We're setting up a lab rig to study soft robots that climb, and our group needs the robot itself: a tethered origami soft climbing robot, two modules in a row, that crawls like an inchworm over a floor, gets itself onto a wall and carries on up. We'd have two a year built. It's a research instrument, so cost comes well behind behaviour, but I don't want money spent on show. It works indoors at room temperature on smooth, airtight panels, a few hours a week. The floor meets the wall at a plain 90° corner.

It has to haul 500 g up the vertical wall, take steps of at least 100 mm when unloaded, and steer at least 40° to either side in each module. Keep the body under 550 g and within 400 mm long, 150 mm wide and 150 mm high when straight, lines not counted. I want a factor of two on the grip in everything it does. If somebody hits stop, or the pump dies, it must not drop off the wall. We also want the shape of the body from sensors on board, good enough to place one foot relative to the next within 5 mm without cameras.

Pump, valves and controller can stay on the bench. We have compressed air at 6 bar, a vacuum pump that holds 80 kPa below ambient, 3 mm hose with a 2 mm bore, and a controller with a 5 V supply and spare analogue inputs. Whatever flexes will wear out, so the students must be able to change it with hand tools and without a shelf full of different spares.

---

**What the corner and the wall ask for**

The load cases come first. Going straight up the wall on one foot, the robot and its 500 g hang close to the surface, so the moment that peels the foot is small. The hard case is the body stretched out level from one foot, with the load on it. Between them lies the corner: the two modules together must bend 90° upward while one foot carries everything.

Each module has to lengthen, pitch and yaw. Three soft actuators side by side between two plates do all three by their lengths alone. Four in a square add no motion and need eight regulated lines instead of six. I put one tube above and two below, on a 32 mm radius.

For power I choose vacuum. Pressure bellows would push harder, but the feet need vacuum on a smooth wall anyway, and one rail then serves everything.

**A tube that pulls, and tells how far**

Each tube is a hexagonal Kresling fold, 36 mm across corners, with six tiers. Its folds are 106 mm long when vented and shorten by 60%, or 64 mm. Its area is 842 mm², so 80 kPa gives 67 N before the folds' own stiffness. I count on 29 N over the first 27 mm, about 14 N at 48 mm and almost nothing at the end. These are estimates to be tested.

- **Pitch:** 29 N × 48 mm = 1.4 N·m.
- **Yaw:** 29 N × 28 mm = 0.8 N·m.
- **Extension:** 3 × 29 N = 87 N.

In the level reach, the load asks 4.9 N × 61 mm = 0.30 N·m at the rear module's bending point. The structure ahead asks 3.0 N × 120 mm = 0.36 N·m. A tube 25 mm across corners has half the area. At the same efficiency it pulls 14 N, which gives 0.39 N·m of yaw against the 0.66 N·m that a level traverse of the wall needs. So 36 mm it is.

A Kresling tube twists as it shortens. A left-handed and a right-handed half would cancel the twist, but then the turning part sits in mid-tube, where I can't mount a sensor. I let one end turn instead and measure it: nominally 138° over the stroke. A 12-bit magnetic sensor resolves 0.09°, or about 0.04 mm of length. The turning end is closed and the air enters at the fixed end, so there is no rotary seal.

The tube is TPU of 95 Shore A with a 0.6 mm wall. Three ribs inside the middle creases, with a 23 mm bore, keep it from flattening. At twelve tubes a year, printing in TPU would be the cheaper route. The shop I'm using can't print flexible filament, so the tube is moulded over a core of six staves round a tapered mandrel, which comes out through the ribs piece by piece.

**The swivel behind each tube**

The tube's closed end is bonded into a printed cap. An aluminium spindle runs from the cap through two 686 bearings, one on either side of a shoulder in the housing, so thrust is carried both ways. One brass screw from behind clamps the stack and holds the magnet 0.8 mm from the sensor. The board is screwed to the housing itself, so it stays centred on the bearings. Both seats are bored to 12.92 mm in one set-up after printing. The clamp passes through 3 mm of ABS in the cap, which will creep, so thread locker keeps the screw in place.

**Feet that don't rock**

A bare suction cup holds but tilts on its soft lip. Each 40 mm silicone cup therefore sits on a turned nylon stem with a hard sole 28 mm across. Vacuum draws the sole's rim onto the wall. The cup is rated at 42 N at 0.6 bar, so about 56 N at 0.8 bar, of which I count 54 N on the sole. A foot starts to lift at 2 × 54 N × 14 mm = 1.5 N·m.

The level reach from the rear foot asks 4.9 N × 157 mm = 0.77 N·m for the load and 4.7 N × 144 mm = 0.68 N·m for the body, 1.45 N·m in all. One cup per foot would lift at half of that. Two cups, 88 mm apart, also resist turning on the wall. Three feet are enough: rear, middle and front.

**Plates, hoses and the way it goes together**

The plates are 10 mm ABS shells with a 1 mm deck and 1.3 mm ribs, printed flat on the deck. At four of each kind or fewer a year, no tool would pay. Each has a horn on top, 37 mm long on the swivel plates and 17 mm on the port plates. The horns meet when a module bends too far upward.

The elbows lie sunk in slots in the port plates, because the two middle plates stand only 5 mm apart. They are joined by six posts and M3 screws.

Seven hoses and the three front sensor leads hang from an overhead support; four of the hoses and the leads enter through the front plate's 22 mm opening. The front foot has a hose of its own. The three rear leads and the rear foot's hose leave backward. The leads and the rear tubes' hoses are tied to lugs, so their pull doesn't reach the plugs. The sensors give analogue angles, which suits the spare inputs and avoids six equal bus addresses.

Swivels are built first and screwed to their plates. Then the rear tubes are bonded into their caps, the first port plate goes on, the modules are coupled, and the front tubes and front plate follow. To change a tube, the students part the modules at the six coupling screws and undo four more, and pull off the hoses and the lead in the way, which frees the tube with its swivel. The sensor board and the magnet screw then come off, and the housing with its bearings goes over to the spare. One spare, a tube with cap, spindle and plug, fits all six places.

**Check against the brief**

- **500 g up the wall:** met against tipping. On one foot the moment is 4.9 N × 16 mm + 4.7 N × 50 mm = 0.31 N·m against 1.5. Sliding needs a friction of 9.6 / 108 = 0.09, or 0.18 with the factor of two, still to be tested. The hauling module's 3 × 14 N = 42 N at 48 mm of stroke is an estimate, to be tested. The load hangs from the lowest coupling posts; the front plate is not rated for it.
- **Factor of two on grip:** met against tipping straight up the wall. For the unloaded body held out level by its rear foot it's 1.5 / 0.68 = 2.2 at 0.8 bar, but a foot may be let go with the other at 0.7 bar, which leaves 1.9: missed until that threshold goes up to 0.75 bar. Just missed at 0.8 bar when the front foot holds the body so: 4.7 N × 171 mm = 0.80 N·m, a factor of 1.9. The front foot's grip as it takes over at the corner is still to be worked out. Missed in the loaded level reach from the rear foot, where the soles are about to lift at 1.45 N·m; I estimate that the foot lets go at about 2.1 N·m, a factor of 1.4. A level traverse of the wall on the rear foot also needs a friction of about 0.16 unloaded and 0.34 loaded, before any margin; what the nylon soles give is to be tested; below twice that, they need a rubber facing. With the load on, a second foot has to stay down in both cases, and the front foot never holds the body out level alone. The group has yet to say whether it can work so; if not, the cups and soles must grow.
- **90° corner:** met in angle, since each module bends 57° upward when drawn in by 9 mm. The upper tube is then 48 mm short and gives about 14 N × 48 mm = 0.67 N·m, against at most 0.36 when the rear foot holds the unloaded robot. With the load on there is little to spare, so it's hung on after the corner. To be tested.
- **100 mm step:** met in stroke, 2 × 64 = 128 mm, less a few millimetres for lifting the moving feet. The pull fades over the last part; to be tested.
- **Steering 40°:** met in angle, with 50° each way when the module is drawn in by 23 mm. Sideways against gravity on the wall the pull has dropped a lot by then: 14 N × 28 mm = 0.39 N·m at 48 mm, too little for the 0.66 N·m of a loaded level traverse. The angle left there has to be worked out, then tested.
- **Mass:** met, 420 g against 550 g, or 483 g if every print is counted solid, which is the figure I use for loads.
- **Size:** met, 355 mm long and 128 mm wide over the cups, and 129 mm high over the horns, within 400 × 150 × 150 mm.
- **Stop or pump failure:** each foot has its own non-return valve, 1 L tank and latching valve on the bench, so a gripping foot keeps its vacuum. How long it lasts is to be tested. A safety cord backs it up.
- **Foot position within 5 mm:** to be tested. Twist depends on vacuum as well as length, so it must be calibrated against both.
- **Worn parts changed with hand tools, few spares:** met, with three kinds of spare, the tube, the cup and the sensor lead; hose is in the lab. How long the folds last is to be tested. A cup is changed with its stem out of the plate, after one screw; at the middle foot the modules are parted first.
- **Cost:** not costed. The tube's mould, spread over twelve tubes a year, will weigh most.

Other weak spots stay open: bending and stretching share one stroke, so their extremes can't be had together. The rail must not go beyond 80 kPa, because I expect a tube held long to start flattening at about 90, so the bench still needs a relief valve. A foot has to meet the panel within about 10° to seal. The ribs are fed through a thin wall and may leave sink marks, and lifting out the core is still to be tried.

design.py (build123d, millimetres) builds the pieces and their assembly, and ends with product, the parts list, where each made piece names the folder of its shop programs. Its other words: bodies: what moves as one, the first standing still; joins: how the copies of a body hold; joints: a tree, each at 0 in the pose drawn; springs: their two ends; cables: drawn only; order: each copy with the way it comes from, and how far; show: about six seconds of the product at work; stands: false if it is held, hung or bolted down; mounted: what a wall, door or bench holds; slings: cloth or cord fast to two bodies; yearly: how many are made in a year; spec: the ratings, loads, sizes and flows of such a product; drives: what moves each axis; tools: tool points with their payload. Part 1 of 2:

FILE: design.py
"""A two-module climbing robot on six vacuum-driven Kresling origami tubes, which crawls and passes from floor to wall."""
import math

from build123d import *


# Every joint is 0 with the tubes vented and straight, as they are made; vacuum rears the body into AT_THE_WALL
AT_THE_WALL = ((-9, 57, 0), (-5, 17, 0))  # extension, pitch and yaw of the rear and the front module

# A module's own frame has z forward along the body, y up and x to the left.
PITCH_R = 32  # tube axes about the body axis
STATIONS = (90, 210, 330)  # upper, right and left tube
MODULE_L = 160
PRINT_PLAY = 0.2  # a side, where a piece sits in a printed recess
GLUE_GAP = 0.1
LEAD_IN = 0.4

# Plates
PLATE_T = 10
PLATE_EDGE, PLATE_LAYER = 0.6, 0.25
DECK_T, RIM_W, RIB_W, LAND_W = 1, 1.3, 1.3, 2  # each plate is a shell, open toward its tubes
FLANK_W = 2 * RIM_W  # the rim from each foot block up to the upper tube
LOBE_R = 22
SIDE_CENTRE = 40  # centre of a bulged side, beyond the body axis
LINE_HOLE_D = 22
LINE_SLOT_W = 10
HORN_Y, HORN_W, HORN_T, HORN_HEEL = 62, 20, 15, 7
LONG_HORN, SHORT_HORN = 37, 17
HORN_TIP_W, HORN_TIP_T = 16, 13
HORN_ROOF, HORN_FLOOR = 4, 1.25
NECK_Y, NECK_W = 44, 34
EYE_Y, EYE_D = 52, 3  # for the safety cord
LUG_W, LUG_T, LUG_H, TIE_HEIGHTS = 4, 2.2, 26, (5, 21)  # strain relief in the opening for the lines
TIE_W, TIE_T, TIE_HEAD = 2.5, 1, 4
POST_R, POST_SPREAD, POST_D, PLATE_GAP = 39, 20, 9, 5
RECESS = 1  # depth that locates posts and housing legs
BOSS_D = 10

# Fasteners
M3_CLEAR, M3_HEAD_CLEAR = 3.4, 6.2
INSERT_D, INSERT_L, INSERT_HOLE_L = 4, 4, 6
HOUSING_SCREW_L, HOUSING_SCREW_SINK = 10, 3.2
COUPLING_SCREW_L, COUPLING_SCREW_SINK = 16, 4
TAPPING_L, TAPPING_PILOT, TAPPING_CLEAR, TAPPING_SINK = 9.5, 2.3, 3.2, 2.4
BOARD_SCREW_L, BOARD_PILOT = 6.5, 1.7

# Swivel: heights from the swivel plate's front face
HOUSING_D, WINDOW_H, RING_H = 40, 8, 13
HOUSING_H = WINDOW_H + RING_H
HOUSING_WALL, HUB_D = 1.2, 17
LEG_ANGLE, LEG_T, LEG_SCREW_R, LEG_BOSS_D = 50, 2, 16, 8
BEARING_BORE, BEARING_D, BEARING_W = 6, 13, 5  # 686 ball bearing
BEARING_SEAT_D, SHOULDER_D = BEARING_D - 0.08, 11  # pressed in, and trapped on both sides of the shoulder
SPACER_D, SPACER_BORE, SPACER_L = 8, 6.1, 2
FRONT_BEARING_Z = WINDOW_H + BEARING_W + SPACER_L
CAP_Z = FRONT_BEARING_Z + BEARING_W + SPACER_L
CAP_R, CAP_CORNER, CAP_H = 20.5, 6, 8
CAP_SOCKET, CAP_HUB, CAP_FLOOR, CAP_POCKET_R = 2, 3, 1.2, 16.5
JOURNAL_D = BEARING_BORE - 0.01
CLAMP_GAP = 1  # the journal ends short, so that the magnet screw bears on the inner ring
JOURNAL_L = CAP_Z + CAP_HUB - WINDOW_H - CLAMP_GAP
SPINDLE_HEAD_D, SPINDLE_HEAD_W, SPINDLE_HEAD_L = 10, 8, 1.6
HEX_W, HEX_L, STUD_D, STUD_PITCH, STUD_L, RELIEF_D, RELIEF_L = 8, 2.5, 3, 0.5, 6, 2.3, 1.1  # the magnet screw
SPINDLE_THREAD_L, SPINDLE_DRILL_D, SPINDLE_DRILL_L = 7, 2.5, 8.5
MAGNET_D, MAGNET_T, MAGNET_SEAT_D, MAGNET_SINK = 6, 2.5, 6.1, 1.5
SENSOR_H, SENSOR_GAP = 1.7, 0.8
BOARD_L, BOARD_W, BOARD_T, BOARD_CORNER = 30, 21, 1, 1.5
BOARD_TOP = WINDOW_H - HEX_L - (MAGNET_T - MAGNET_SINK) - SENSOR_GAP - SENSOR_H
BOARD_HOLES, BOARD_HOLE_D, BOARD_BOSS_D = ((12, 0), (-12, 0)), 2.4, 5.4
SOCKET_L, SOCKET_W, SOCKET_H = 4.3, 5, 2.9  # JST SH, three ways, side entry
SOCKET_ANGLE, TONGUE_W = 40, 8  # the board has two tongues in the outer window
SOCKET_SIDES = (-1, -1, 1) * 2  # the socket is soldered on the one that is clear of horn and foot
PLUG_L, PLUG_W, PLUG_H, PLUG_OUT = 5, 4, 1.9, 2
SOCKET_R = HOUSING_D / 2 - PLUG_OUT  # the plug ends flush with the drum
SEAT_Z = PLATE_T + CAP_Z + CAP_H  # the caps' rims from the module's rear face

# Origami tube
SIDES, TIERS, TUBE_R = 6, 6, 18
TUBE_WALL, TUBE_END_T, TUBE_BORE_R, COLLAR_BORE_R = 0.6, 1.2, 17.2, 16.9  # in TPU of 95 Shore A
HOOP_BORE, HOOP_LIP_T, HOOP_ROOT_T = 23, 3, 3.2  # ribs inside the three middle ring creases keep vacuum from flattening the tube
COLLAR_L, COLLAR_R = 4, 19.5  # the collar flares toward the port plate
BEAD_R, BEAD_L, BEAD_FLANK, MOUTH_R = 16, 2.4, 0.2, 17.5  # a bead inside the collar, behind a conical seat
TUBE_L = MODULE_L - SEAT_Z - PLATE_T
FOLDS_L = TUBE_L - COLLAR_L
TIER_H = FOLDS_L / TIERS
VENTED_TWIST, DRAWN_TWIST = 35, 58  # of one tier, at the two ends of the stroke
STROKE = round(0.6 * FOLDS_L)
CAP_TURN = TIERS * (DRAWN_TWIST - VENTED_TWIST)
CAP_RANGE = 240
TUBE_PULL, VACUUM = 29, 0.8  # N, at so many bar below ambient
TUBE_PEAK = 44  # N, early in the stroke
BEND, BEND_UP = 50, AT_THE_WALL[0][1]  # what a module bends downward and to each side, and upward
BEND_LEG, BEND_DRAW = 44, 23  # from the point about which it bends to the collars; how far it is drawn in for its full bend either way
PORT_BOSS_Y, PORT_BOSS_D, PORT_BOSS_H, PORT_PILOT_L = 10, 7, 4, 6.4
PORT_NOSE_L, PORT_RIM, PORT_POCKET_R, PORT_FLOOR = 1, 0.8, 14.4, 2  # the plug's lead-in, rim and pockets

# Feet and air fittings
CUP_X, CUP_D, CUP_H, CUP_NECK_D = 44, 40, 15, 21
STEM_D, STEM_L = 15, 13
FLARE_L, FLANGE_T = 3, 1  # the stem flares out to back the cup's whole neck
FOOT_Y = -31  # where a stem's shoulder meets its plate
AXIS_H = CUP_H + STEM_L - FOOT_Y
SPIGOT_D, SPIGOT_W, SPIGOT_L, SPIGOT_SCREW_Z = 10, 6, 14, 11
CUP_BORE, CUP_NECK_L = 12, 5  # stretched round the nipple, and squeezed by a tenth between the sole and the flange
NIPPLE_D, NIPPLE_L, NIPPLE_BORE, NIPPLE_BORE_L = 14, 9, 11, 12
SOLE_D, SOLE_L, SOLE_EDGE = 28, 4.5, 1  # a gripping cup draws the sole's rim onto the surface, which keeps the foot from rocking
DISH_D, DISH_FLOOR_D, DISH_L = 25.5, 20.5, 2.5  # inside the rim
AIR_SLOT_W, AIR_SLOT_H = 1.5, 1.5  # lets the vacuum past the rim to the cup's skirt
STEM_BORE, STEM_BORE_L, STEM_FLAT, STEM_FLAT_W, STEM_PORT_Z = 3, 18, 6.5, 8, -5
PORT_D, PORT_PITCH, PORT_DRILL_D, PORT_THREAD_L = 5, 0.8, 4.2, 4.5  # M5 air port
PORT_TAP_L, PORT_DRILL_L = 6, 7.5
PORT_INSERT_D, PORT_CLEAR, PORT_PAD_D, PORT_PAD_H = 6.4, 5.2, 9, 1  # hole of an M5 heat-set insert, and the sealing pad over it
FITTING_W, FITTING_BORE = 7, 1.4
BARB_D, BARB_L, ELBOW_Z = 2.6, 5, 4  # for 3 x 2 tube
TEE_Y, TEE_W, TEE_EYE, TEE_EYE_T = -33, 5, 6, 3
HOSE_D, LEAD_D, CORE_D, WRAP_D, CORD_D = 3, 1.8, 0.7, 10, 1.5
GATHER_Z = 12  # the front hoses bend into the bundle this far ahead of the front plate
CORE_BEND_R, CORES_Y = 4, 5.5  # a lead's loop at its plug, and its way past the board screws
TIED_R, LEADS_R = 3.7, 2  # round three hoses with three leads, and round three leads alone

ON = (Align.CENTER, Align.CENTER, Align.MIN)
UNDER = (Align.CENTER, Align.CENTER, Align.MAX)
FLIP = Rot(180, 0, 0)
SWIVELS = [Rot(0, 0, a) * Pos(PITCH_R, 0, 0) for a in STATIONS]  # x points away from the body axis
POSTS = [Rot(0, 0, a + 60 + s * POST_SPREAD) * Pos(POST_R, 0, 0) for a in STATIONS for s in (-1, 1)]
LUG = Rot(0, 0, 120)  # between the upper and the left swivel
LEG_SCREWS = [Pos(0, s * LEG_SCREW_R, 0) for s in (-1, 1)]
PORT_BOSSES = [Pos(0, s * PORT_BOSS_Y, 0) for s in (-1, 1)]


def polar(r, angle):
    return r * math.cos(math.radians(angle)), r * math.sin(math.radians(angle))


def drill_point(d):
    return d / 2 / math.tan(math.radians(59))


def turned(*outline):
    """A solid of revolution about z from (radius, z) corners."""
    with BuildPart(mode=Mode.PRIVATE) as part:
        with BuildSketch(Plane.XZ):
            Polygon(*outline, align=None)
        revolve(axis=Axis.Z)
    return part.part


def hexagonal(*rows):
    """A solid through hexagons, each given as (radius at the corners, z)."""
    with BuildPart(mode=Mode.PRIVATE) as part:
        for radius, z in rows:
            with BuildSketch(Plane.XY.offset(z)):
                RegularPolygon(radius, SIDES)
        loft(ruled=True)
    return part.part


def seat(d, depth):
    """The room of a blind seat under z = 0, with its lead-in."""
    return turned((0, 0), (0, -depth), (d / 2, -depth), (d / 2, -LEAD_IN), (d / 2 + LEAD_IN, 0))


def flatted(d, width, play=0):
    """A round section with two flats, `width` apart along y."""
    with BuildSketch(mode=Mode.PRIVATE) as section:
        Circle(d / 2 + play)
        Rectangle(2 * d, width + 2 * play, mode=Mode.INTERSECT)
    return section.sketch


def leg_outline(play=0):
    """The two legs of a swivel housing, each a strip of its wall with a screw boss; the windows lie between them."""
    with BuildSketch(mode=Mode.PRIVATE) as legs:
        with PolarLocations(-play / math.sin(math.radians(LEG_ANGLE / 2)), 2, 90):
            Polygon((0, 0), polar(HOUSING_D, -LEG_ANGLE / 2), polar(HOUSING_D, LEG_ANGLE / 2), align=None)
        Circle(HOUSING_D / 2 - LEG_T - play, mode=Mode.SUBTRACT)
        with PolarLocations(HOUSING_D / 2, 2, 90):
            SlotCenterToCenter(HOUSING_D - 2 * LEG_SCREW_R, LEG_BOSS_D + 2 * play)
        Circle(HOUSING_D / 2 + play, mode=Mode.INTERSECT)
    return legs.sketch


def lobed_outline(inset=0):
    """Three lobes round the tubes, joined by bulged sides."""
    side_r = LOBE_R - inset + math.dist(polar(PITCH_R, 120), (SIDE_CENTRE, 0))

    def tangent_point(side, lobe):
        centre = Vector(polar(SIDE_CENTRE, side))
        return centre + (Vector(polar(PITCH_R, lobe)) - centre).normalized() * side_r

    with BuildSketch(mode=Mode.PRIVATE) as outline:
        with BuildLine():
            for a in STATIONS:
                ThreePointArc(tangent_point(a + 120, a), polar(PITCH_R + LOBE_R - inset, a), tangent_point(a - 120, a))
                ThreePointArc(tangent_point(a - 120, a), polar(side_r - SIDE_CENTRE, a + 60), tangent_point(a - 120, a + 120))
        make_face()
    return outline.sketch


def pockets(lands):
    """What is hollowed out of a plate: all but its rim, neck, foot blocks, bosses, ribs and these lands."""
    with BuildSketch(mode=Mode.PRIVATE) as hollow:
        add(lobed_outline(RIM_W))
        with Locations((0, FOOT_Y)):
            Rectangle(2 * (PITCH_R + LOBE_R), PITCH_R - FOOT_Y, align=(Align.CENTER, Align.MIN), mode=Mode.SUBTRACT)
        add(lobed_outline(FLANK_W))
        Circle(LINE_HOLE_D / 2 + RIM_W, mode=Mode.SUBTRACT)
        with Locations((0, EYE_Y - EYE_D)):
            Rectangle(2 * NECK_W, HORN_T, align=(Align.CENTER, Align.MIN), mode=Mode.SUBTRACT)
        with Locations(*[(s * (CUP_X + LAND_W), FOOT_Y) for s in (-1, 1)]):
            RectangleRounded(STEM_D + 4 * LAND_W, 2 * (SPIGOT_L + LAND_W), SPIGOT_W, mode=Mode.SUBTRACT)
        with Locations(*POSTS):
            Circle(POST_D / 2 + RIB_W, mode=Mode.SUBTRACT)
        with Locations((0, TEE_Y - TEE_EYE)):
            Circle(BOSS_D / 2, mode=Mode.SUBTRACT)
        with PolarLocations(PITCH_R, len(STATIONS), STATIONS[0] + 60):
            Rectangle(2 * PITCH_R - RIM_W, RIB_W, mode=Mode.SUBTRACT)
        add(lands, mode=Mode.SUBTRACT)
    return [face for face in hollow.faces() if face.area > BOSS_D**2 / 2]


def plate_blank(horn_root, horn_length):
    """What both plates share: three lobes, the horn that limits bending, two foot seats and the opening for the lines."""
    neck_top, horn_top, ear_x = HORN_Y - HORN_T / 4, HORN_Y + HORN_T / 2, CUP_X + STEM_D / 2
    with BuildPart(mode=Mode.PRIVATE) as plate:
        with BuildSketch() as outline:
            add(lobed_outline())
            Polygon((-NECK_W / 2, NECK_Y), (NECK_W / 2, NECK_Y), (HORN_W / 2, neck_top), (HORN_W / 2, horn_top), (-HORN_W / 2, horn_top), (-HORN_W / 2, neck_top), align=None)
            fillet(outline.vertices().group_by(Axis.Y)[-1], HORN_T / 2)
            fillet(outline.vertices().filter_by(lambda v: abs(v.Y - neck_top) < 0.01), HORN_T / 2)
            Polygon((-ear_x, FOOT_Y), (ear_x, FOOT_Y), (ear_x, -PITCH_R / 2), (CUP_X, 0), (-CUP_X, 0), (-ear_x, -PITCH_R / 2), align=None)
            fillet(outline.vertices().filter_by(lambda v: abs(v.Y + PITCH_R / 2) < 0.01), LOBE_R)
            with Locations((-CUP_X, FOOT_Y), (CUP_X, FOOT_Y)):
                Rectangle(STEM_D + 1, STEM_L, align=(Align.CENTER, Align.MAX), mode=Mode.SUBTRACT)
            Circle(LINE_HOLE_D / 2, mode=Mode.SUBTRACT)
        extrude(amount=PLATE_T)
        chamfer(plate.edges().filter_by(Plane.XY), PLATE_EDGE)
        # The horn tapers to a domed tip.
        shoulder = horn_length - HORN_TIP_T / 2
        with BuildPart() as horn:
            with BuildSketch(horn_root) as root:
                SlotOverall(HORN_W, HORN_T)
            with BuildSketch(horn_root.offset(shoulder)) as tip:
                SlotOverall(HORN_TIP_W, HORN_TIP_T)
            loft(ruled=True)
            extrude(root.sketch, amount=-PLATE_EDGE)
            extrude(tip.sketch, amount=HORN_TIP_T / 2)
            fillet(horn.faces().sort_by(Axis(horn_root.origin, horn_root.z_dir))[-1].edges(), HORN_TIP_T / 2 - 1)
        # It is hollow under a pitched roof, with a full wall at its heel
        ridge = horn_length - RIM_W
        heel = Plane(horn_root.offset(-PLATE_T).origin + (0, (HORN_T - HORN_HEEL) / 2, 0), z_dir=Vector(0, 2, 0) - horn_root.z_dir)
        with BuildPart(mode=Mode.SUBTRACT):
            for z, width, thickness in ((HORN_FLOOR - PLATE_T, HORN_W, HORN_T), (0, HORN_W, HORN_T), (ridge - HORN_ROOF, HORN_TIP_W, HORN_TIP_T),
                                        (ridge, HORN_TIP_W - 2 * HORN_ROOF, HORN_TIP_T - 2 * HORN_ROOF)):
                with BuildSketch(horn_root.offset(z)):
                    SlotOverall(width - 2 * RIM_W, thickness - 2 * RIM_W)
            loft(ruled=True)
            split(bisect_by=heel.offset(-RIM_W), keep=Keep.BOTTOM)
        # Its heel is rounded off toward the outer face.
        with BuildSketch(Plane(horn_root.offset(-PLATE_T).origin + (0, HORN_T / 2, 0), (0, -1, 0), (-horn_root.z_dir.Z, 0, 0))):
            with BuildLine():
                RadiusArc((HORN_HEEL / 2, 0), (-0.2, HORN_HEEL), 2 * HORN_HEEL)
                Polyline((-0.2, HORN_HEEL), (-0.2, 0), (HORN_HEEL / 2, 0))
            make_face()
        extrude(amount=HORN_W, both=True, mode=Mode.SUBTRACT)
        soles = [Plane((s * CUP_X, FOOT_Y, PLATE_T / 2), (1, 0, 0), (0, 1, 0)) for s in (-1, 1)]
        with BuildSketch(*soles):
            add(flatted(SPIGOT_D, SPIGOT_W, PRINT_PLAY))
        extrude(amount=SPIGOT_L + 0.5, mode=Mode.SUBTRACT)
        shoulders = plate.faces().filter_by(Axis.Y).filter_by(lambda f: abs(f.center().Y - FOOT_Y) < 0.01)
        chamfer([edge for face in shoulders for wire in face.inner_wires() for edge in wire.edges()], LEAD_IN)
        with Locations(*[(s * CUP_X, FOOT_Y + SPIGOT_SCREW_Z) for s in (-1, 1)]):
            Cylinder(TAPPING_CLEAR / 2, PLATE_T, align=ON, mode=Mode.SUBTRACT)
            # Two crossed steps let the printer bridge the seat's roof round the screw hole
            with Locations((0, 0, PLATE_T / 2 + horn_root.z_dir.Z * (SPIGOT_W / 2 + PRINT_PLAY))):
                Box(math.sqrt(SPIGOT_D**2 - SPIGOT_W**2), TAPPING_CLEAR + 1, 2 * PLATE_LAYER, mode=Mode.SUBTRACT)
                Box(TAPPING_CLEAR + PRINT_PLAY, TAPPING_CLEAR + PRINT_PLAY, 4 * PLATE_LAYER, mode=Mode.SUBTRACT)
        with Locations((0, TEE_Y - TEE_EYE)):
            Cylinder(TAPPING_PILOT / 2, PLATE_T, align=ON, mode=Mode.SUBTRACT)
    return plate.part


def make_swivel_plate():
    """A module's rear plate, which carries the three swivels."""
    front = Plane.XY.offset(PLATE_T)
    with BuildPart() as plate:
        add(plate_blank(Plane((0, HORN_Y, PLATE_T), (1, 0, 0), (0, 0, 1)), LONG_HORN))
        with BuildSketch(front):
            with Locations(*SWIVELS):
                add(leg_outline(PRINT_PLAY))
                with Locations(*BOARD_HOLES):
                    Circle(BOARD_BOSS_D / 2)  # room for the board screws' heads
        extrude(amount=-RECESS, mode=Mode.SUBTRACT)
        with BuildSketch(mode=Mode.PRIVATE) as lands:
            with Locations(*SWIVELS):
                add(leg_outline(PRINT_PLAY + RIB_W))
                with Locations(*[polar(LOBE_R, s * (90 - LEG_ANGLE / 2)) for s in (-1, 1)]):
                    Circle(2 * LAND_W)  # joins each leg's land to the rim
            with Locations(*SWIVELS[1:]), Locations(BOARD_HOLES[0]):
                Circle(BOARD_BOSS_D / 2 + RIB_W)  # a full wall round the room in each foot block
        with BuildSketch(front):
            add(pockets(lands.sketch))
        extrude(amount=DECK_T - PLATE_T, mode=Mode.SUBTRACT)
        with Locations(*SWIVELS), Locations(*LEG_SCREWS), Locations(FLIP):
            CounterBoreHole(M3_CLEAR / 2, M3_HEAD_CLEAR / 2, HOUSING_SCREW_SINK, PLATE_T)
        with Locations(*POSTS):
            with Locations(front):
                CounterBoreHole(M3_CLEAR / 2, M3_HEAD_CLEAR / 2, COUPLING_SCREW_SINK, PLATE_T)
            Cylinder(POST_D / 2 + PRINT_PLAY, RECESS, align=ON, mode=Mode.SUBTRACT)
        with Locations((0, EYE_Y)):
            Hole(EYE_D / 2)
        with Locations(LUG * Pos(0, -TIED_R)):
            Box(LUG_W, LINE_HOLE_D / 2 + RIM_W / 2 - TIED_R, LUG_H, align=(Align.CENTER, Align.MAX, Align.MIN))
            with Locations(*[(0, -LUG_T, z) for z in TIE_HEIGHTS]):
                Box(LUG_W, 2 * TIE_T, TIE_W + 1, align=(Align.CENTER, Align.MAX, Align.CENTER), mode=Mode.SUBTRACT)
    return plate.part


def make_port_plate():
    """A module's front plate; the tubes' elbows and hoses lie sunk in its three slots."""
    front = Plane.XY.offset(PLATE_T)
    with BuildPart() as plate:
        add(plate_blank(Plane((0, HORN_Y, 0), (1, 0, 0), (0, 0, -1)), SHORT_HORN))
        with BuildSketch(mode=Mode.PRIVATE) as lands:
            with PolarLocations(PITCH_R / 2 + 1, len(STATIONS), STATIONS[0]):
                SlotCenterToCenter(PITCH_R, LINE_SLOT_W + 2 * RIB_W)
            with Locations(*SWIVELS), Locations(*PORT_BOSSES):
                Circle(PORT_BOSS_D / 2 + LAND_W)
        with BuildSketch():
            add(pockets(lands.sketch))
        extrude(amount=PLATE_T - DECK_T, mode=Mode.SUBTRACT)
        with BuildSketch():
            with PolarLocations(PITCH_R / 2 + 1, len(STATIONS), STATIONS[0]):
                SlotCenterToCenter(PITCH_R, LINE_SLOT_W)
        extrude(amount=PLATE_T, mode=Mode.SUBTRACT)
        with Locations(*SWIVELS), Locations(*PORT_BOSSES):
            with Locations(FLIP):
                add(seat(PORT_BOSS_D + 2 * PRINT_PLAY, PORT_BOSS_H), mode=Mode.SUBTRACT)
            with Locations(front):
                CounterBoreHole(TAPPING_CLEAR / 2, M3_HEAD_CLEAR / 2, TAPPING_SINK, PLATE_T)
        with Locations(*POSTS), Locations(front):
            CounterBoreHole(INSERT_D / 2, POST_D / 2 + PRINT_PLAY, RECESS, RECESS + INSERT_HOLE_L)
    return plate.part


def make_coupling_post():
    with BuildPart() as post:
        Cylinder(POST_D / 2, PLATE_GAP + 2 * RECESS, align=ON)
        chamfer(post.edges().filter_by(GeomType.CIRCLE), LEAD_IN)
        Hole(M3_CLEAR / 2)
    return post.part


def make_swivel_housing():
    """A hollow drum on two legs; its hub holds a bearing on each side of a shoulder, and the board hangs under it."""
    with BuildPart() as housing:
        with BuildSketch(Plane.XY.offset(WINDOW_H)):
            Circle(HOUSING_D / 2)
        extrude(amount=RING_H)
        chamfer(housing.edges().sort_by(Axis.Z)[-1], LEAD_IN)
        with BuildSketch(Plane.XY.offset(WINDOW_H)):
            Circle(HOUSING_D / 2 - HOUSING_WALL)
            Circle(HUB_D / 2, mode=Mode.SUBTRACT)
            with PolarLocations(0, 2, angular_range=180):
                Rectangle(HOUSING_WALL, HOUSING_D, mode=Mode.SUBTRACT)  # ribs from the hub to the legs and the board's bosses
        extrude(amount=RING_H - HOUSING_WALL, mode=Mode.SUBTRACT)
        with BuildSketch(Plane.XY.offset(-RECESS)):
            add(leg_outline())
        extrude(amount=RECESS + HOUSING_H - HOUSING_WALL)
        with Locations(*[(x, y, BOARD_TOP) for x, y in BOARD_HOLES]):
            Cylinder(BOARD_BOSS_D / 2, HOUSING_H - HOUSING_WALL - BOARD_TOP, align=ON)
            Cylinder(BOARD_PILOT / 2, BOARD_SCREW_L, align=ON, mode=Mode.SUBTRACT)
        with Locations(Pos(0, 0, WINDOW_H) * FLIP):
            add(seat(BEARING_SEAT_D, BEARING_W), mode=Mode.SUBTRACT)
        with Locations((0, 0, HOUSING_H)):
            add(seat(BEARING_SEAT_D, HOUSING_H - FRONT_BEARING_Z), mode=Mode.SUBTRACT)
        Hole(SHOULDER_D / 2)
        with Locations((0, 0, -RECESS)), Locations(*LEG_SCREWS):
            Cylinder(INSERT_D / 2, INSERT_HOLE_L, align=ON, mode=Mode.SUBTRACT)
    return housing.part


def make_spindle():
    """Its flatted head, above z = 0, is keyed and bonded into the cap; the journal is tapped for the magnet screw."""
    with BuildPart() as spindle:
        extrude(flatted(SPINDLE_HEAD_D, SPINDLE_HEAD_W), amount=SPINDLE_HEAD_L)
        Cylinder(JOURNAL_D / 2, JOURNAL_L, align=UNDER)
        chamfer(spindle.edges().sort_by(Axis.Z)[0], LEAD_IN)
        with Locations(Pos(0, 0, -JOURNAL_L) * FLIP):
            add(tapped_hole(STUD_D, SPINDLE_THREAD_L, SPINDLE_DRILL_D, SPINDLE_DRILL_L), mode=Mode.SUBTRACT)
    return spindle.part


def make_magnet_screw():
    """Clamps the bearings from behind and carries the magnet; undone, it frees tube, cap and spindle. Set with thread locker at 0.15 N m."""
    with BuildPart() as screw:
        with BuildSketch():
            RegularPolygon(HEX_W / 2, 6, major_radius=False)
        extrude(amount=-HEX_L)
        Cylinder(RELIEF_D / 2, RELIEF_L, align=ON)
        with Locations((0, 0, RELIEF_L)):
            Cylinder(STUD_D / 2, STUD_L - RELIEF_L, align=ON)
        chamfer(screw.edges().sort_by(Axis.Z)[-1], LEAD_IN)
        with Locations((0, 0, -HEX_L)):
            Cylinder(MAGNET_SEAT_D / 2, MAGNET_SINK, align=ON, mode=Mode.SUBTRACT)
    return screw.part


def tapped_hole(d, depth, drill_d, drill_depth):
    return turned((0, 0), (0, -drill_depth - drill_point(drill_d)), (drill_d / 2, -drill_depth), (drill_d / 2, -depth), (d / 2, -depth), (d / 2, 0))


def ring(outside, bore, length):
    with BuildPart() as part:
        with BuildSketch():
            Circle(outside / 2)
            Circle(bore / 2, mode=Mode.SUBTRACT)
        extrude(amount=length)
    return part.part


def make_bearing_spacer():
    return ring(SPACER_D, SPACER_BORE, SPACER_L)


def make_cap():
    """Turns with the tube, whose closed end is bonded into its hexagonal socket."""
    with BuildPart() as cap:
        with BuildSketch() as outline:
            RegularPolygon(CAP_R, SIDES)
            fillet(outline.vertices(), CAP_CORNER)
        extrude(amount=CAP_H)
        with BuildSketch(Plane.XY.offset(CAP_H)):
            RegularPolygon(TUBE_R + GLUE_GAP, SIDES)
        extrude(amount=-CAP_SOCKET, mode=Mode.SUBTRACT)
        chamfer(cap.faces().sort_by(Axis.Z)[-1].inner_wires()[0].edges(), LEAD_IN)
        Hole(BEARING_BORE / 2 + PRINT_PLAY)
        with BuildSketch(Plane.XY.offset(CAP_HUB)):
            add(flatted(SPINDLE_HEAD_D, SPINDLE_HEAD_W, PRINT_PLAY))
        extrude(amount=CAP_H, mode=Mode.SUBTRACT)
        chamfer(cap.faces().sort_by(Axis.Z)[0].outer_wire().edges(), LEAD_IN)
        with BuildSketch(Plane.XY.offset(CAP_FLOOR)):  # ribbed under the socket
            RegularPolygon(CAP_POCKET_R, SIDES)
            Circle(SPINDLE_HEAD_D / 2 + PRINT_PLAY + RIB_W, mode=Mode.SUBTRACT)
            with PolarLocations(0, 3, angular_range=180):
                Rectangle(2 * TUBE_R, RIB_W, mode=Mode.SUBTRACT)
        extrude(amount=CAP_H, mode=Mode.SUBTRACT)
    return cap.part


def make_encoder_board():
    with BuildPart() as board:
        with BuildSketch() as outline:
            Rectangle(BOARD_L, BOARD_W)
            for side in (-1, 1):
                Rectangle(SOCKET_R + PLUG_OUT / 2, TONGUE_W, rotation=side * SOCKET_ANGLE, align=(Align.MIN, Align.CENTER))
            fillet(outline.vertices(), BOARD_CORNER)
            with Locations(*BOARD_HOLES):
                Circle(BOARD_HOLE_D / 2, mode=Mode.SUBTRACT)
        extrude(amount=BOARD_T)
    return board.part


def tier_rings(radius):
    """The corners of a tier's lower and upper ring crease."""
    return [[Vector(*polar(radius, 360 * i / SIDES - k * VENTED_TWIST), k * TIER_H) for i in range(SIDES)] for k in (0, 1)]


def sewn(polygons):
    return Solid(Shell([Face(Wire.make_polygon(p)) for p in polygons]))


def tier():
    """Each side is two triangles with a valley crease between them."""
    a, b = tier_rings(TUBE_R)
    return sewn([a[::-1], b, *[facet for i in range(SIDES) for facet in ((a[i - 1], a[i], b[i - 1]), (a[i], b[i], b[i - 1]))]])


def crease_ends(near, far, way):
    """Where the mountain creases end at ring `near`, one wall inside the facets."""
    ends = []
    for i, corner in enumerate(near):
        before, after = (i - way) % SIDES, (i + way) % SIDES
        facets = (near[before], corner, far[before]), (corner, near[after], far[i]), (corner, far[i], far[before])
        p, q, r = ((b - a).cross(c - a).normalized() for a, b, c in facets)
        valley = (p + r).normalized()
        ends.append(corner - (q.cross(valley) + valley.cross(r) + r.cross(q)) * TUBE_WALL / r.dot(q.cross(valley)))
    return ends


def tier_room():
    """A tier's inside: two facets a side, and the blunt back of the valley crease between them."""
    lower, upper = tier_rings(TUBE_R)
    a, b = tier_rings(TUBE_BORE_R)
    a_ends, b_ends = crease_ends(lower, upper, 1), crease_ends(upper, lower, -1)
    facets = [a[::-1], b]
    for i in range(SIDES):
        for w, x, y, z in ((a[i - 1], a[i], b_ends[i - 1], a_ends[i - 1]), (b[i], b[i - 1], a_ends[i], b_ends[i]), (a[i], a_ends[i], b[i - 1], b_ends[i - 1])):
            facets += [(w, x, z), (x, y, z)]
    return sewn(facets)


TIER_PLACES = [Pos(0, 0, k * TIER_H) * Rot(0, 0, -k * VENTED_TWIST) for k in range(TIERS)]
MOUTH = Pos(0, 0, TUBE_L) * Rot(0, 0, -TIERS * VENTED_TWIST)


def tube_outside():
    with BuildPart(mode=Mode.PRIVATE) as outside:
        with BuildSketch():
            RegularPolygon(TUBE_R, SIDES)
        extrude(amount=-CAP_SOCKET)
        with Locations(*TIER_PLACES):
            add(tier())
        add(MOUTH * hexagonal((TUBE_R, -COLLAR_L), (COLLAR_R, 0)))
    return outside.part


def tube_room():
    with BuildPart(mode=Mode.PRIVATE) as room:
        with Locations(*TIER_PLACES):
            add(tier_room())
        with Locations(*TIER_PLACES[2:-1]):
            add(turned((HOOP_BORE / 2, -HOOP_LIP_T / 2), (TUBE_R, -HOOP_ROOT_T / 2), (TUBE_R, HOOP_ROOT_T / 2), (HOOP_BORE / 2, HOOP_LIP_T / 2)), mode=Mode.SUBTRACT)
        add(hexagonal((BEAD_R, TUBE_END_T - CAP_SOCKET), (TUBE_BORE_R, 0)))
        add(MOUTH * hexagonal((TUBE_BORE_R, -COLLAR_L), (COLLAR_BORE_R, -BEAD_L - BEAD_FLANK), (BEAD_R, -BEAD_L), (BEAD_R, BEAD_R - MOUTH_R), (MOUTH_R, 0)))
    return room.part


def make_actuator():
    """A straight, left-handed Kresling tube of six equal tiers. Its turning end, under z = 0, is closed, so that no rotary seal is needed."""
    with BuildPart() as tube:
        add(tube_outside())
        add(tube_room(), mode=Mode.SUBTRACT)
    return tube.part


def make_port_plug():
    """Snaps behind the tube's bead, any of six ways round, and stops on its conical seat; two bosses with blind pilot holes clock it in the port plate."""
    barb_r, neck_r, neck_z = COLLAR_BORE_R - GLUE_GAP, BEAD_R - GLUE_GAP, -BEAD_L - GLUE_GAP
    with BuildPart() as plug:
        add(hexagonal((barb_r - PORT_NOSE_L, -COLLAR_L), (barb_r, PORT_NOSE_L - COLLAR_L), (barb_r, neck_z - BEAD_FLANK), (neck_r, neck_z), (neck_r, neck_r - MOUTH_R),
                      (MOUTH_R - PORT_RIM, -PORT_RIM), (MOUTH_R - PORT_RIM, 0)))
        with BuildSketch():
            RegularPolygon(PORT_POCKET_R, SIDES)
            Rectangle(PORT_BOSS_D + LAND_W, 2 * TUBE_R, mode=Mode.SUBTRACT)
            Circle(PORT_INSERT_D, mode=Mode.SUBTRACT)
        extrude(amount=PORT_FLOOR - COLLAR_L, mode=Mode.SUBTRACT)
        with Locations(*PORT_BOSSES):
            Cylinder(PORT_BOSS_D / 2, PORT_BOSS_H, align=ON)
        chamfer(plug.edges().group_by(Axis.Z)[-1], LEAD_IN)
        with Locations((0, 0, PORT_BOSS_H)), Locations(*PORT_BOSSES):
            Hole(TAPPING_PILOT / 2, PORT_PILOT_L)
        # The insert is melted in from the tube's side, so that its knurl lies inside the elbow's seal.
        Cylinder(PORT_PAD_D / 2, PORT_PAD_H, align=ON)
        Cylinder(PORT_INSERT_D / 2, INSERT_L, align=UNDER, mode=Mode.SUBTRACT)
        Cone(PORT_INSERT_D / 2, 0, PORT_INSERT_D / 2, align=ON, mode=Mode.SUBTRACT)
        Hole(PORT_CLEAR / 2)
    return plug.part


def make_cup_stem():
    """Flatted spigot for the plate above z = 0, body with an M5 side port, and a hollow nipple that holds the cup's neck between a flange and a dished sole."""
    tip = -STEM_L - NIPPLE_L
    with BuildPart() as stem:
        Cylinder(STEM_D / 2, STEM_L, align=UNDER)
        Cylinder(SPIGOT_D / 2, SPIGOT_L, align=ON)
        chamfer(stem.edges().sort_by(Axis.Z)[-1], LEAD_IN)
        with GridLocations(SPIGOT_W + SPIGOT_D, 0, 2, 1):
            Box(SPIGOT_D, SPIGOT_D, SPIGOT_L, align=ON, mode=Mode.SUBTRACT)
        with Locations((0, 0, -STEM_L)):
            add(turned((0, 0), (CUP_NECK_D / 2, 0), (CUP_NECK_D / 2, FLANGE_T), (STEM_D / 2, FLANGE_T + FLARE_L), (0, FLANGE_T + FLARE_L)))
            Cylinder(NIPPLE_D / 2, NIPPLE_L - SOLE_L, align=UNDER)
        with Locations((0, 0, tip)):
            add(turned((0, DISH_L), (DISH_FLOOR_D / 2, DISH_L), (DISH_D / 2, 0), (SOLE_D / 2, 0), (SOLE_D / 2, SOLE_EDGE), (CUP_NECK_D / 2, SOLE_L), (0, SOLE_L)))
            Cylinder(NIPPLE_BORE / 2, NIPPLE_BORE_L, align=ON, mode=Mode.SUBTRACT)
            add(turned((0, 0), (STEM_BORE / 2, 0), (STEM_BORE / 2, STEM_BORE_L), (0, STEM_BORE_L + drill_point(STEM_BORE))), mode=Mode.SUBTRACT)
            Box(AIR_SLOT_W, 2 * SOLE_D, AIR_SLOT_H, align=ON, mode=Mode.SUBTRACT)
        with Locations(STEM_PORT):
            Box(STEM_FLAT_W, STEM_D, STEM_D, align=ON, mode=Mode.SUBTRACT)
            add(tapped_hole(PORT_D, PORT_TAP_L, PORT_DRILL_D, PORT_DRILL_L), mode=Mode.SUBTRACT)
        with Locations((0, 0, SPIGOT_SCREW_Z)):
            Cylinder(TAPPING_PILOT / 2, STEM_D, rotation=(0, 90, 0), mode=Mode.SUBTRACT)
    return stem.part


STEM_PORT = Pos(STEM_FLAT, 0, STEM_PORT_Z) * Rot(0, 90, 0)


# Bought parts, to their catalogue sizes


def make_suction_cup():
    """The lip stands on z = 0; vacuum draws the cup down until the stem's sole stands on the surface."""
    lip, neck, roof = CUP_D / 2, CUP_NECK_D / 2, CUP_H - CUP_NECK_L
    with BuildPart() as cup:
        with BuildSketch(Plane.XZ):
            with BuildLine():
                Polyline((lip - 1, 0), (lip, 0), (lip - 0.5, 3))
                RadiusArc((lip - 0.5, 3), (neck + 0.5, roof + 2), -lip)
                Polyline((neck + 0.5, roof + 2), (neck, CUP_H), (CUP_BORE / 2, CUP_H), (CUP_BORE / 2, roof), (neck - 0.5, roof))
                RadiusArc((neck - 0.5, roof), (lip - 1, 0), lip)
            make_face()
        revolve(axis=Axis.Z)
    return cup.part


def barb(root):
    """A hose barb along z, from this far out."""
    waist, tip = BARB_D / 2 - 0.3, root + BARB_L
    return turned((0, root), (waist, root), (waist, tip - 3), (BARB_D / 2, tip - 3), (waist, tip), (0, tip))


def make_elbow():
    """The barb points to -x; the seal under the body bears on the port's face."""
    with BuildPart() as elbow:
        Cylinder(FITTING_W / 2, FITTING_W, align=ON)
        Cylinder(PORT_D / 2, PORT_THREAD_L, align=UNDER)
        with Locations((0, 0, ELBOW_Z)):
            with Locations(Rot(0, -90, 0)):
                add(barb(FITTING_W / 2 - 0.5))
                Cylinder(FITTING_BORE / 2, FITTING_W + BARB_L, align=ON, mode=Mode.SUBTRACT)
        with Locations((0, 0, ELBOW_Z + 1)):
            Cylinder(1, 2 * FITTING_W, align=UNDER, mode=Mode.SUBTRACT)
    return elbow.part


def make_tee():
    """Lies on z = 0 with its branch toward +y and its mounting eye toward -y."""
    with BuildPart() as tee:
        Box(TEE_W, TEE_W, TEE_W, align=ON)
        with BuildSketch():
            with Locations((0, -TEE_EYE)):
                Circle(3.2)
                Rectangle(TEE_W, TEE_EYE, align=(Align.CENTER, Align.MIN))
                Circle(TAPPING_CLEAR / 2, mode=Mode.SUBTRACT)
        extrude(amount=TEE_EYE_T)
        with Locations((0, 0, TEE_W / 2)):
            with Locations(Rot(0, 90, 0), Rot(0, -90, 0), Rot(-90, 0, 0)):
                add(barb(TEE_W / 2))
                Cylinder(FITTING_BORE / 2, TEE_W + BARB_L, align=ON, mode=Mode.SUBTRACT)
            Box(2, 2, 2, mode=Mode.SUBTRACT)
    return tee.part


def make_bearing_inner():
    return ring(8.2, BEARING_BORE, BEARING_W)


def make_bearing_outer():
    with BuildPart() as outer:
        add(ring(BEARING_D, 8.3, BEARING_W))
        with Locations((0, 0, 0), (0, 0, BEARING_W)):
            Cylinder(SHOULDER_D / 2, 0.6, mode=Mode.SUBTRACT)  # the shields lie back from the faces
    return outer.part


def make_magnet():
    with BuildPart() as magnet:
        Cylinder(MAGNET_D / 2, MAGNET_T, align=ON)
        chamfer(magnet.edges().filter_by(GeomType.CIRCLE), 0.15)
    return magnet.part


def make_insert():
    return ring(INSERT_D, 3, -INSERT_L)


def make_lead_socket():
    """Stands on z = 0 with its mouth at x = 0."""
    with BuildPart() as socket:
        with Locations((0, 0, SOCKET_H / 2)):
            Box(SOCKET_L, SOCKET_W, SOCKET_H, align=(Align.MIN, Align.CENTER, Align.CENTER))
            Box(2 * (PLUG_L - PLUG_OUT), PLUG_W, PLUG_H, mode=Mode.SUBTRACT)
    return socket.part


def make_lead_plug():
    with BuildPart() as plug:
        with Locations((-PLUG_OUT, 0, SOCKET_H / 2)):
            Box(PLUG_L, PLUG_W, PLUG_H, align=(Align.MIN, Align.CENTER, Align.CENTER))
            Box(1, SOCKET_W, PLUG_H, align=(Align.MIN, Align.CENTER, Align.CENTER))
    return plug.part


def socket_screw(length):
    """ISO 4762, M3."""
    with BuildPart() as screw:
        add(turned((0, -length), (1.15, -length), (1.5, 0.35 - length), (1.5, 0), (2.75, 0), (2.75, 2.7), (2.5, 3), (0, 3)))
        with BuildSketch(Plane.XY.offset(3)):
            RegularPolygon(1.25, 6, major_radius=False)
        extrude(amount=-1.65, mode=Mode.SUBTRACT)
    return screw.part


def cable_tie(r):
    """Drawn tight round a bundle of this radius and the lug under it."""
    with BuildPart() as tie:
        with BuildSketch(mode=Mode.PRIVATE) as held:
            Circle(r)
            Rectangle(2 * r, r + LUG_T, align=(Align.CENTER, Align.MAX))
        with BuildSketch():
            add(held.sketch)
            offset(amount=TIE_T)
            add(held.sketch, mode=Mode.SUBTRACT)
        extrude(amount=TIE_W / 2, both=True)
        with Locations((0, r + TIE_T / 2)):
            Box(TIE_HEAD, TIE_HEAD - TIE_T, TIE_HEAD, align=(Align.CENTER, Align.MIN, Align.CENTER))
    return tie.part


def tapping_screw(d, length):
    """Pan head with a cross recess."""
    head_r, head_h = 0.95 * d, 0.83 * d
    with BuildPart() as screw:
        add(turned((0, -length), (0.1 * d, -length), (d / 2, 0.8 * d - length), (d / 2, 0), (head_r, 0), (head_r, 0.6 * head_h), (0.65 * d, head_h), (0, head_h)))
        with Locations((0, 0, head_h)), PolarLocations(0, 2, angular_range=180):
            Box(d, d / 4, head_h / 2, align=UNDER, mode=Mode.SUBTRACT)
    return screw.part

# Places in the product's frame
REAR = Plane((0, 0, AXIS_H), (0, 1, 0), (1, 0, 0)).location
WAIST = REAR * Pos(0, 0, MODULE_L - PLATE_T)
MIDDLE = WAIST * Pos(0, 0, PLATE_T + PLATE_GAP)
FRONT = MIDDLE * Pos(0, 0, MODULE_L - PLATE_T)
# name, swivel plate, the body behind and the body ahead
MODULES = (("rear", REAR, "rear foot", "middle foot"), ("front", MIDDLE, "middle foot", "front foot"))

HOUSINGS = [plate * s * Pos(0, 0, PLATE_T) for plate in (REAR, MIDDLE) for s in SWIVELS]
ROTORS = [h * Rot(0, 0, TIERS * VENTED_TWIST) for h in HOUSINGS]
BEARINGS = [h * Pos(0, 0, z) for h in HOUSINGS for z in (WINDOW_H, FRONT_BEARING_Z)]
SOCKETS = [h * Rot(0, 0, side * SOCKET_ANGLE + 180) * Pos(-SOCKET_R, 0, BOARD_TOP) for h, side in zip(HOUSINGS, SOCKET_SIDES)]
PORTS = [plate * s for plate in (WAIST, FRONT) for s in SWIVELS]
PORT_ELBOWS = [port * Pos(0, 0, PORT_PAD_H) for port in PORTS]
# A foot's frame lies on the face of its plate that the hoses run on.
FEET = [REAR * Rot(0, 180, 0), MIDDLE * Pos(0, 0, PLATE_T), FRONT * Pos(0, 0, PLATE_T)]
# The stem screws go in from each plate's closed face.
DECKS = [FEET[0], MIDDLE * Rot(0, 180, 0), FEET[2]]
STEMS = [foot * Plane((s * CUP_X, FOOT_Y, -PLATE_T / 2), (0, 0, 1), (0, 1, 0)).location for foot in FEET for s in (-1, 1)]
STEM_ELBOWS = [stem * STEM_PORT * Rot(0, 0, 90 * s) for stem, s in zip(STEMS, (-1, 1) * len(FEET))]  # barbs toward the tee
LEAD_TIE, BUNDLE_TIE = REAR * LUG * Pos(0, LEADS_R - TIED_R, TIE_HEIGHTS[0]), MIDDLE * LUG * Pos(0, 0, TIE_HEIGHTS[1])

if __name__ == "__main__":
    swivel_plate, port_plate, post, housing = make_swivel_plate(), make_port_plate(), make_coupling_post(), make_swivel_housing()
    spindle, spacer, cap, board = make_spindle(), make_bearing_spacer(), make_cap(), make_encoder_board()
    actuator, port_plug, stem, cup = make_actuator(), make_port_plug(), make_cup_stem(), make_suction_cup()
    elbow, tee, port_insert = make_elbow(), make_tee(), ring(PORT_INSERT_D, PORT_D, -INSERT_L)
    inner, outer, magnet, insert = make_bearing_inner(), make_bearing_outer(), make_magnet(), make_insert()
    lead_socket, lead_plug, magnet_screw = make_lead_socket(), make_lead_plug(), make_magnet_screw()
    housing_screw, coupling_screw = socket_screw(HOUSING_SCREW_L), socket_screw(COUPLING_SCREW_L)
    plate_screw, board_screw = tapping_screw(2.9, TAPPING_L), tapping_screw(2.2, BOARD_SCREW_L)
    assembly = Compound(children=[
        *[p * swivel_plate for p in (REAR, MIDDLE)],  # Swivel plate
        *[p * port_plate for p in (WAIST, FRONT)],  # Port plate
        *[p * Pos(0, 0, CAP_Z + CAP_H) * actuator for p in ROTORS],  # Actuator
        *[p * housing for p in HOUSINGS],  # Swivel housing
        *[p * Pos(0, 0, CAP_Z) * cap for p in ROTORS],  # Cap
        *[p * Pos(0, 0, CAP_Z + CAP_HUB) * spindle for p in ROTORS],  # Spindle
        *[p * Pos(0, 0, WINDOW_H) * magnet_screw for p in ROTORS],  # Magnet screw
        *[p * Pos(0, 0, BEARING_W) * spacer for p in BEARINGS],  # Bearing spacer
        *[p * Pos(0, 0, BOARD_TOP - BOARD_T) * board for p in HOUSINGS],  # Encoder board
        *[p * port_plug for p in PORTS],  # Port plug
        *[WAIST * p * Pos(0, 0, PLATE_T - RECESS) * post for p in POSTS],  # Coupling post
        *[p * stem for p in STEMS],  # Cup stem
        *[p * Pos(0, 0, -STEM_L - CUP_H) * cup for p in STEMS],  # Suction cup
        *[p * elbow for p in STEM_ELBOWS],  # Stem elbow
        *[p * port_insert for p in PORTS],  # Port insert
        *[p * elbow for p in PORT_ELBOWS],  # Elbow
        *[p * Pos(0, TEE_Y, 0) * tee for p in FEET],  # Tee
        *[p * outer for p in BEARINGS],  # Bearing outer ring
        *[p * inner for p in BEARINGS],  # Bearing inner ring
        *[p * Pos(0, 0, BOARD_TOP + SENSOR_H + SENSOR_GAP) * magnet for p in ROTORS],  # Magnet
        *[p * lead_socket for p in SOCKETS],  # Lead socket
        *[p * lead_plug for p in SOCKETS],  # Lead plug
        LEAD_TIE * cable_tie(LEADS_R),  # Lead tie-1
        BUNDLE_TIE * cable_tie(TIED_R),  # Bundle tie-1
        *[p * Pos(x, y, BOARD_TOP - BOARD_T) * FLIP * board_screw for p in HOUSINGS for x, y in BOARD_HOLES],  # Board screw
        *[p * leg * Pos(0, 0, -RECESS) * FLIP * insert for p in HOUSINGS for leg in LEG_SCREWS],  # Housing insert
        *[p * leg * Pos(0, 0, HOUSING_SCREW_SINK - PLATE_T) * FLIP * housing_screw for p in HOUSINGS for leg in LEG_SCREWS],  # Housing screw
        *[p * boss * Pos(0, 0, PLATE_T - TAPPING_SINK) * plate_screw for p in PORTS for boss in PORT_BOSSES],  # Port screw
        *[WAIST * p * Pos(0, 0, PLATE_T - RECESS) * insert for p in POSTS],  # Coupling insert
        *[MIDDLE * p * Pos(0, 0, PLATE_T - COUPLING_SCREW_SINK) * coupling_screw for p in POSTS],  # Coupling screw
        *[p * Pos(s * CUP_X, FOOT_Y + SPIGOT_SCREW_Z, 0) * plate_screw for p in DECKS for s in (-1, 1)],  # Stem screw
        *[p * Pos(0, TEE_Y - TEE_EYE, TEE_EYE_T) * plate_screw for p in FEET],  # Tee screw
    ])

WHITE, BLUE = "#e8ebe3 plastic", "#27308f plastic"


def made(name, material, finish, **more):
    return {name: {"folder": name.lower().replace(" ", "_"), "material": material, "finish": finish, **more}}


def male(d, pitch, length):
    return [{"male": True, "d": d, "pitch": pitch, "from": [0, 0, 0], "to": [0, 0, -length]}]


PIECES = {
    **made("Swivel plate", "ABS", WHITE),
    **made("Port plate", "ABS", WHITE),
    **made("Actuator", "TPU", BLUE, flexible=True),
    **made("Swivel housing", "ABS", WHITE),
    **made("Cap", "ABS", "#ccd5ec plastic"),
    **made("Spindle", "aluminium 6061-T6", "aluminium",
           threads=[{"male": False, "d": STUD_D, "pitch": STUD_PITCH, "from": [0, 0, -JOURNAL_L], "to": [0, 0, SPINDLE_THREAD_L - JOURNAL_L]}]),
    **made("Magnet screw", "brass C360", "brass", threads=[{"male": True, "d": STUD_D, "pitch": STUD_PITCH, "from": [0, 0, RELIEF_L], "to": [0, 0, STUD_L]}]),
    **made("Bearing spacer", "aluminium 6061-T6", "aluminium"),
    **made("Encoder board", "FR4", "black plastic"),
    **made("Port plug", "ABS", WHITE),
    **made("Coupling post", "ABS", WHITE),
    **made("Cup stem", "PA6", WHITE),
    "Suction cup": {"bought": "vacuum suction cup 40 mm, bell, silicone, for a 14 mm nipple, 42 N at 0.6 bar", "material": "silicone", "finish": "#e4e1dd plastic", "grams": 5},
    **dict.fromkeys(("Elbow", "Stem elbow"), {"bought": "swivelling elbow hose barb fitting M5 with captive seal, 2 mm bore hose, nylon", "material": "PA6", "finish": WHITE, "grams": 0.4,
                                              "threads": male(PORT_D, PORT_PITCH, PORT_THREAD_L)}),
    **dict.fromkeys(("Lead tie", "Bundle tie"), {"bought": "cable tie 2.5 x 100, nylon", "material": "PA6", "finish": WHITE, "grams": 0.1}),
    "Port insert": {"bought": "heat-set insert M5 x 4, brass, 7.1 over the knurl, for a 6.4 hole", "material": "brass", "finish": "brass", "grams": 0.5,
                    "threads": [{"male": False, "d": PORT_D, "pitch": PORT_PITCH, "from": [0, 0, 0], "to": [0, 0, -INSERT_L]}]},
    "Tee": {"bought": "barbed tee with mounting eye, 2 mm bore hose, nylon", "material": "PA6", "finish": WHITE, "grams": 0.3},
    "Bearing outer ring": {"bought": "BEARING 686", "grams": 2},  # a 686ZZ weighs 2.7 g
    "Bearing inner ring": {"bought": "BEARING 686", "grams": 0.7},
    "Magnet": {"bought": "MAGNET 6x2.5"},  # magnetised across its diameter
    "Lead socket": {"bought": "JST SH connector, 3 ways, keyed, 1 A", "material": "PA6", "finish": WHITE, "grams": 0.1},
    "Lead plug": {"bought": "JST SH connector, 3 ways, keyed, 1 A", "material": "PA6", "finish": WHITE, "grams": 0.05},
    "Board screw": {"bought": f"TAPPING 2.2x{BOARD_SCREW_L}"},
    "Housing insert": {"bought": "INSERT M3x4"},
    "Housing screw": {"bought": f"ISO4762 M3x{HOUSING_SCREW_L}"},
    "Port screw": {"bought": f"TAPPING 2.9x{TAPPING_L}"},
    "Coupling insert": {"bought": "INSERT M3x4"},
    "Coupling screw": {"bought": f"ISO4762 M3x{COUPLING_SCREW_L}"},
    "Stem screw": {"bought": f"TAPPING 2.9x{TAPPING_L}"},
    "Tee screw": {"bought": f"TAPPING 2.9x{TAPPING_L}"},
}
FOOT_BODIES = ("rear foot", "middle foot", "front foot")
SIDE_NAMES = ("upper", "right", "left")
AHEAD, BACK = (0, 0, 1), (0, 0, -1)


def spot(frame, point=(0, 0, 0)):
    return list((frame * Pos(*point)).position)


def toward(frame, heading=AHEAD):
    return list((Vector(spot(frame, heading)) - frame.position).normalized())


def copies(index, each, *names):
    """The copies of these pieces at place `index`, where every place has `each` of them."""
    return [f"{name}-{index * each + n + 1}" for name in names for n in range(each)]


def swivel_side(m):
    return [f"Swivel plate-{m + 1}", *copies(m, 3, "Swivel housing", "Encoder board", "Lead socket", "Lead plug"),
            *copies(m, 6, "Bearing outer ring", "Board screw", "Housing insert", "Housing screw")]


def port_side(m):
    return [f"Port plate-{m + 1}", *copies(m, 3, "Port plug", "Port insert", "Elbow"), *copies(m, 6, "Port screw")]


def foot_parts(f):
    return [f"Tee-{f + 1}", f"Tee screw-{f + 1}", *copies(f, 2, "Cup stem", "Stem elbow", "Stem screw", "Suction cup")]


BODIES = {
    "rear foot": swivel_side(0) + foot_parts(0) + ["Lead tie-1"],
    "middle foot": port_side(0) + copies(0, len(POSTS), "Coupling post", "Coupling insert", "Coupling screw") + swivel_side(1) + foot_parts(1) + ["Bundle tie-1"],
    "front foot": port_side(1) + foot_parts(2),
}
JOINTS, DRIVES, SLINGS, SPRINGS, JOINS = [], [], [], [], []

# Vacuum only shortens, so bend and extension share the tubes' stroke: the controller keeps each tube's folds_length within it.
# Each tube twists as it shortens, and turns its cap, spindle and magnet over the encoder.
for m, (name, rear, behind, ahead) in enumerate(MODULES):
    tubes = copies(m, 3, "Actuator")
    upper = tubes[0]
    centre = spot(rear, (0, 0, SEAT_Z + FOLDS_L - BEND_LEG))
    folds, yaw, extension, pitch = f"{name} folds", f"{name} yaw", f"{name} module.slide", f"{name} module.turn"
    yaw_torque, pitch_torque = (round(TUBE_PULL * arm / 1000, 1) for arm in (polar(PITCH_R, STATIONS[2])[0], 1.5 * PITCH_R))
    BODIES[folds] = [upper]
    JOINTS += [
        {"name": yaw, "type": "hinge", "on": behind, "moves": folds, "at": centre, "axis": toward(rear, (0, 1, 0)), "range": [-BEND, BEND], "after": {extension: -BEND_DRAW}},
        {"name": f"{name} module", "type": "turn-slide", "on": folds, "moves": ahead, "at": centre, "axis": toward(rear), "about": toward(rear, (-1, 0, 0)),
         "range": {"slide": [-STROKE, 0], "turn": [-BEND, BEND_UP]}, "after": {extension: -BEND_DRAW}, "holds_by": "load"},  # air against the folds' stiffness
    ]
    # Each tube is driven by a regulator of its own: right against left for yaw, all together for extension, the upper against the lower pair for pitch.
    DRIVES += [
        {"joint": yaw, "by": [f"Swivel plate-{m + 1}", upper], "rated": yaw_torque, "peak": round(yaw_torque * TUBE_PEAK / TUBE_PULL, 1), "speed": 30},
        {"joint": extension, "by": [upper, f"Port plate-{m + 1}"], "rated": 3 * TUBE_PULL, "peak": 3 * TUBE_PEAK, "speed": 30, "with": pitch},
        {"joint": pitch, "by": [upper, f"Port plug-{3 * m + 1}"], "rated": pitch_torque, "peak": round(pitch_torque * TUBE_PEAK / TUBE_PULL, 1), "speed": 30, "with": extension},
    ]
    for k, (side, tube) in enumerate(zip(SIDE_NAMES, tubes), 3 * m):
        rotor = f"{name} {side} cap"
        BODIES[rotor] = copies(k, 1, "Cap", "Spindle", "Magnet", "Magnet screw") + copies(k, 2, "Bearing inner ring", "Bearing spacer")
        if tube != upper:
            BODIES[rotor].append(tube)
        JOINTS.append({"name": f"{name} {side} twist", "type": "hinge", "on": behind, "moves": rotor, "at": spot(HOUSINGS[k], (0, 0, FRONT_BEARING_Z)),
                       "axis": toward(rear), "range": [0, CAP_RANGE], "holds_by": "load"})
        SLINGS.append([tube, rotor, ahead])
        SPRINGS.append({"copy": tube, "from": [rotor, spot(ROTORS[k], (0, 0, CAP_Z + CAP_H - CAP_SOCKET))], "to": [ahead, spot(PORTS[k])]})  # vented folds spring back straight
        JOINS += [*[[tube, part, "glue"] for part in copies(k, 1, "Cap", "Port plug")],  # polyurethane adhesive, also brushed over the plug to seal it
                  [tube, f"Port plug-{k + 1}", "snap"], [f"Suction cup-{k + 1}", f"Cup stem-{k + 1}", "snap"], [f"Port insert-{k + 1}", f"Port plug-{k + 1}", "press"],
                  [f"Spindle-{k + 1}", f"Cap-{k + 1}", "glue"], [f"Magnet-{k + 1}", f"Magnet screw-{k + 1}", "glue"], [f"Lead socket-{k + 1}", f"Encoder board-{k + 1}", "solder"],
                  *[[part, f"Swivel housing-{k + 1}", "press"] for part in copies(k, 2, "Bearing outer ring", "Housing insert")]]
JOINS += [[part, "Port plate-1", "press"] for part in copies(0, len(POSTS), "Coupling insert")]  # melted in
JOINS += [["Lead tie-1", "Swivel plate-1", "tie"], ["Bundle tie-1", "Swivel plate-2", "tie"]]


def way(body, frame, point, heading=AHEAD):
    return [body, spot(frame, point), toward(frame, heading)]


def along(x, z, slope, y=0):
    """A frame on a free line's path, with z along the line."""
    return Plane((x, y, z), (0, 1, 0), (polar(1, slope)[0], 0, polar(1, slope)[1])).location


def line(d, finish, *through):
    return {"d": d, "finish": finish, "through": list(through)}


GREY, CLEAR, DARK = "#8d8d92 plastic", "#dedcd8 plastic", "#1c1a1c plastic"
CORE_FINISHES = ("#6b2f2c plastic", CLEAR, DARK)  # 5 V, angle, ground
CORES = list(zip((-1, 0, 1), STATIONS, CORE_FINISHES))  # place in the plug, place in the lead, colour
BUNDLE = [("front foot", FRONT * Pos(0, 0, PLATE_T + GATHER_Z) * Rot(20, 0, 0)), ("rear foot", along(286, 311, 90)), ("rear foot", along(282, 368, 95))]
TETHER = [along(-17, 61, 222), along(-38, 42, 222), along(-71, 16, 212, -4), along(-108, WRAP_D / 2, 180, -27) * Rot(0, -32, 0), along(-152, WRAP_D / 2, 180, -54) * Rot(0, -32, 0)]
TETHER_BANDS = [TETHER[1] * Pos(0, 0, z) for z in (-10, 20)]  # two pale bands bind the tether
UNDER_FRONT = FRONT * Pos(0, 0, -PLATE_T)
PACKED_R = HOSE_D + 0.3  # six hoses round a seventh
GROOVES = (135, 170, 270)  # where the front leads lie against the hoses; their sheaths end in the tie


def hanging(r, angle):
    return [way(body, frame, polar(r, angle)) for body, frame in BUNDLE]


def tied(body, tie, r, angle, heading=AHEAD, shift=Pos()):
    return way(body, tie * LUG.inverse() * shift, polar(r, angle), heading)


def in_lead(angle):
    return Pos(*polar((LEAD_D - CORE_D) / 2, angle))


def from_elbow(body, port):
    return way(body, port, (-BARB_L - 1, 0, ELBOW_Z), (-1, 0, 0))


def from_plug(body, k, pin):
    """A core turns back from its plug, and runs under the board to the inner window."""
    side, back = SOCKET_SIDES[k], (-1, 0, 0)
    return [way(body, SOCKETS[k], (-PLUG_OUT, -pin, SOCKET_H / 2), back), way(body, SOCKETS[k], (-PLUG_OUT - CORE_BEND_R - side * pin, side * CORE_BEND_R, 0.5), (0, side, -0.2)),
            *[way(body, HOUSINGS[k], (s * HOUSING_D / 2, side * CORES_Y - pin, (BOARD_TOP - BOARD_T) / 2), back) for s in (1, -1)]]


def from_tee(f):
    return way(FOOT_BODIES[f], FEET[f], (0, TEE_Y + BARB_L + 1, TEE_W / 2), (0, 1, 0))
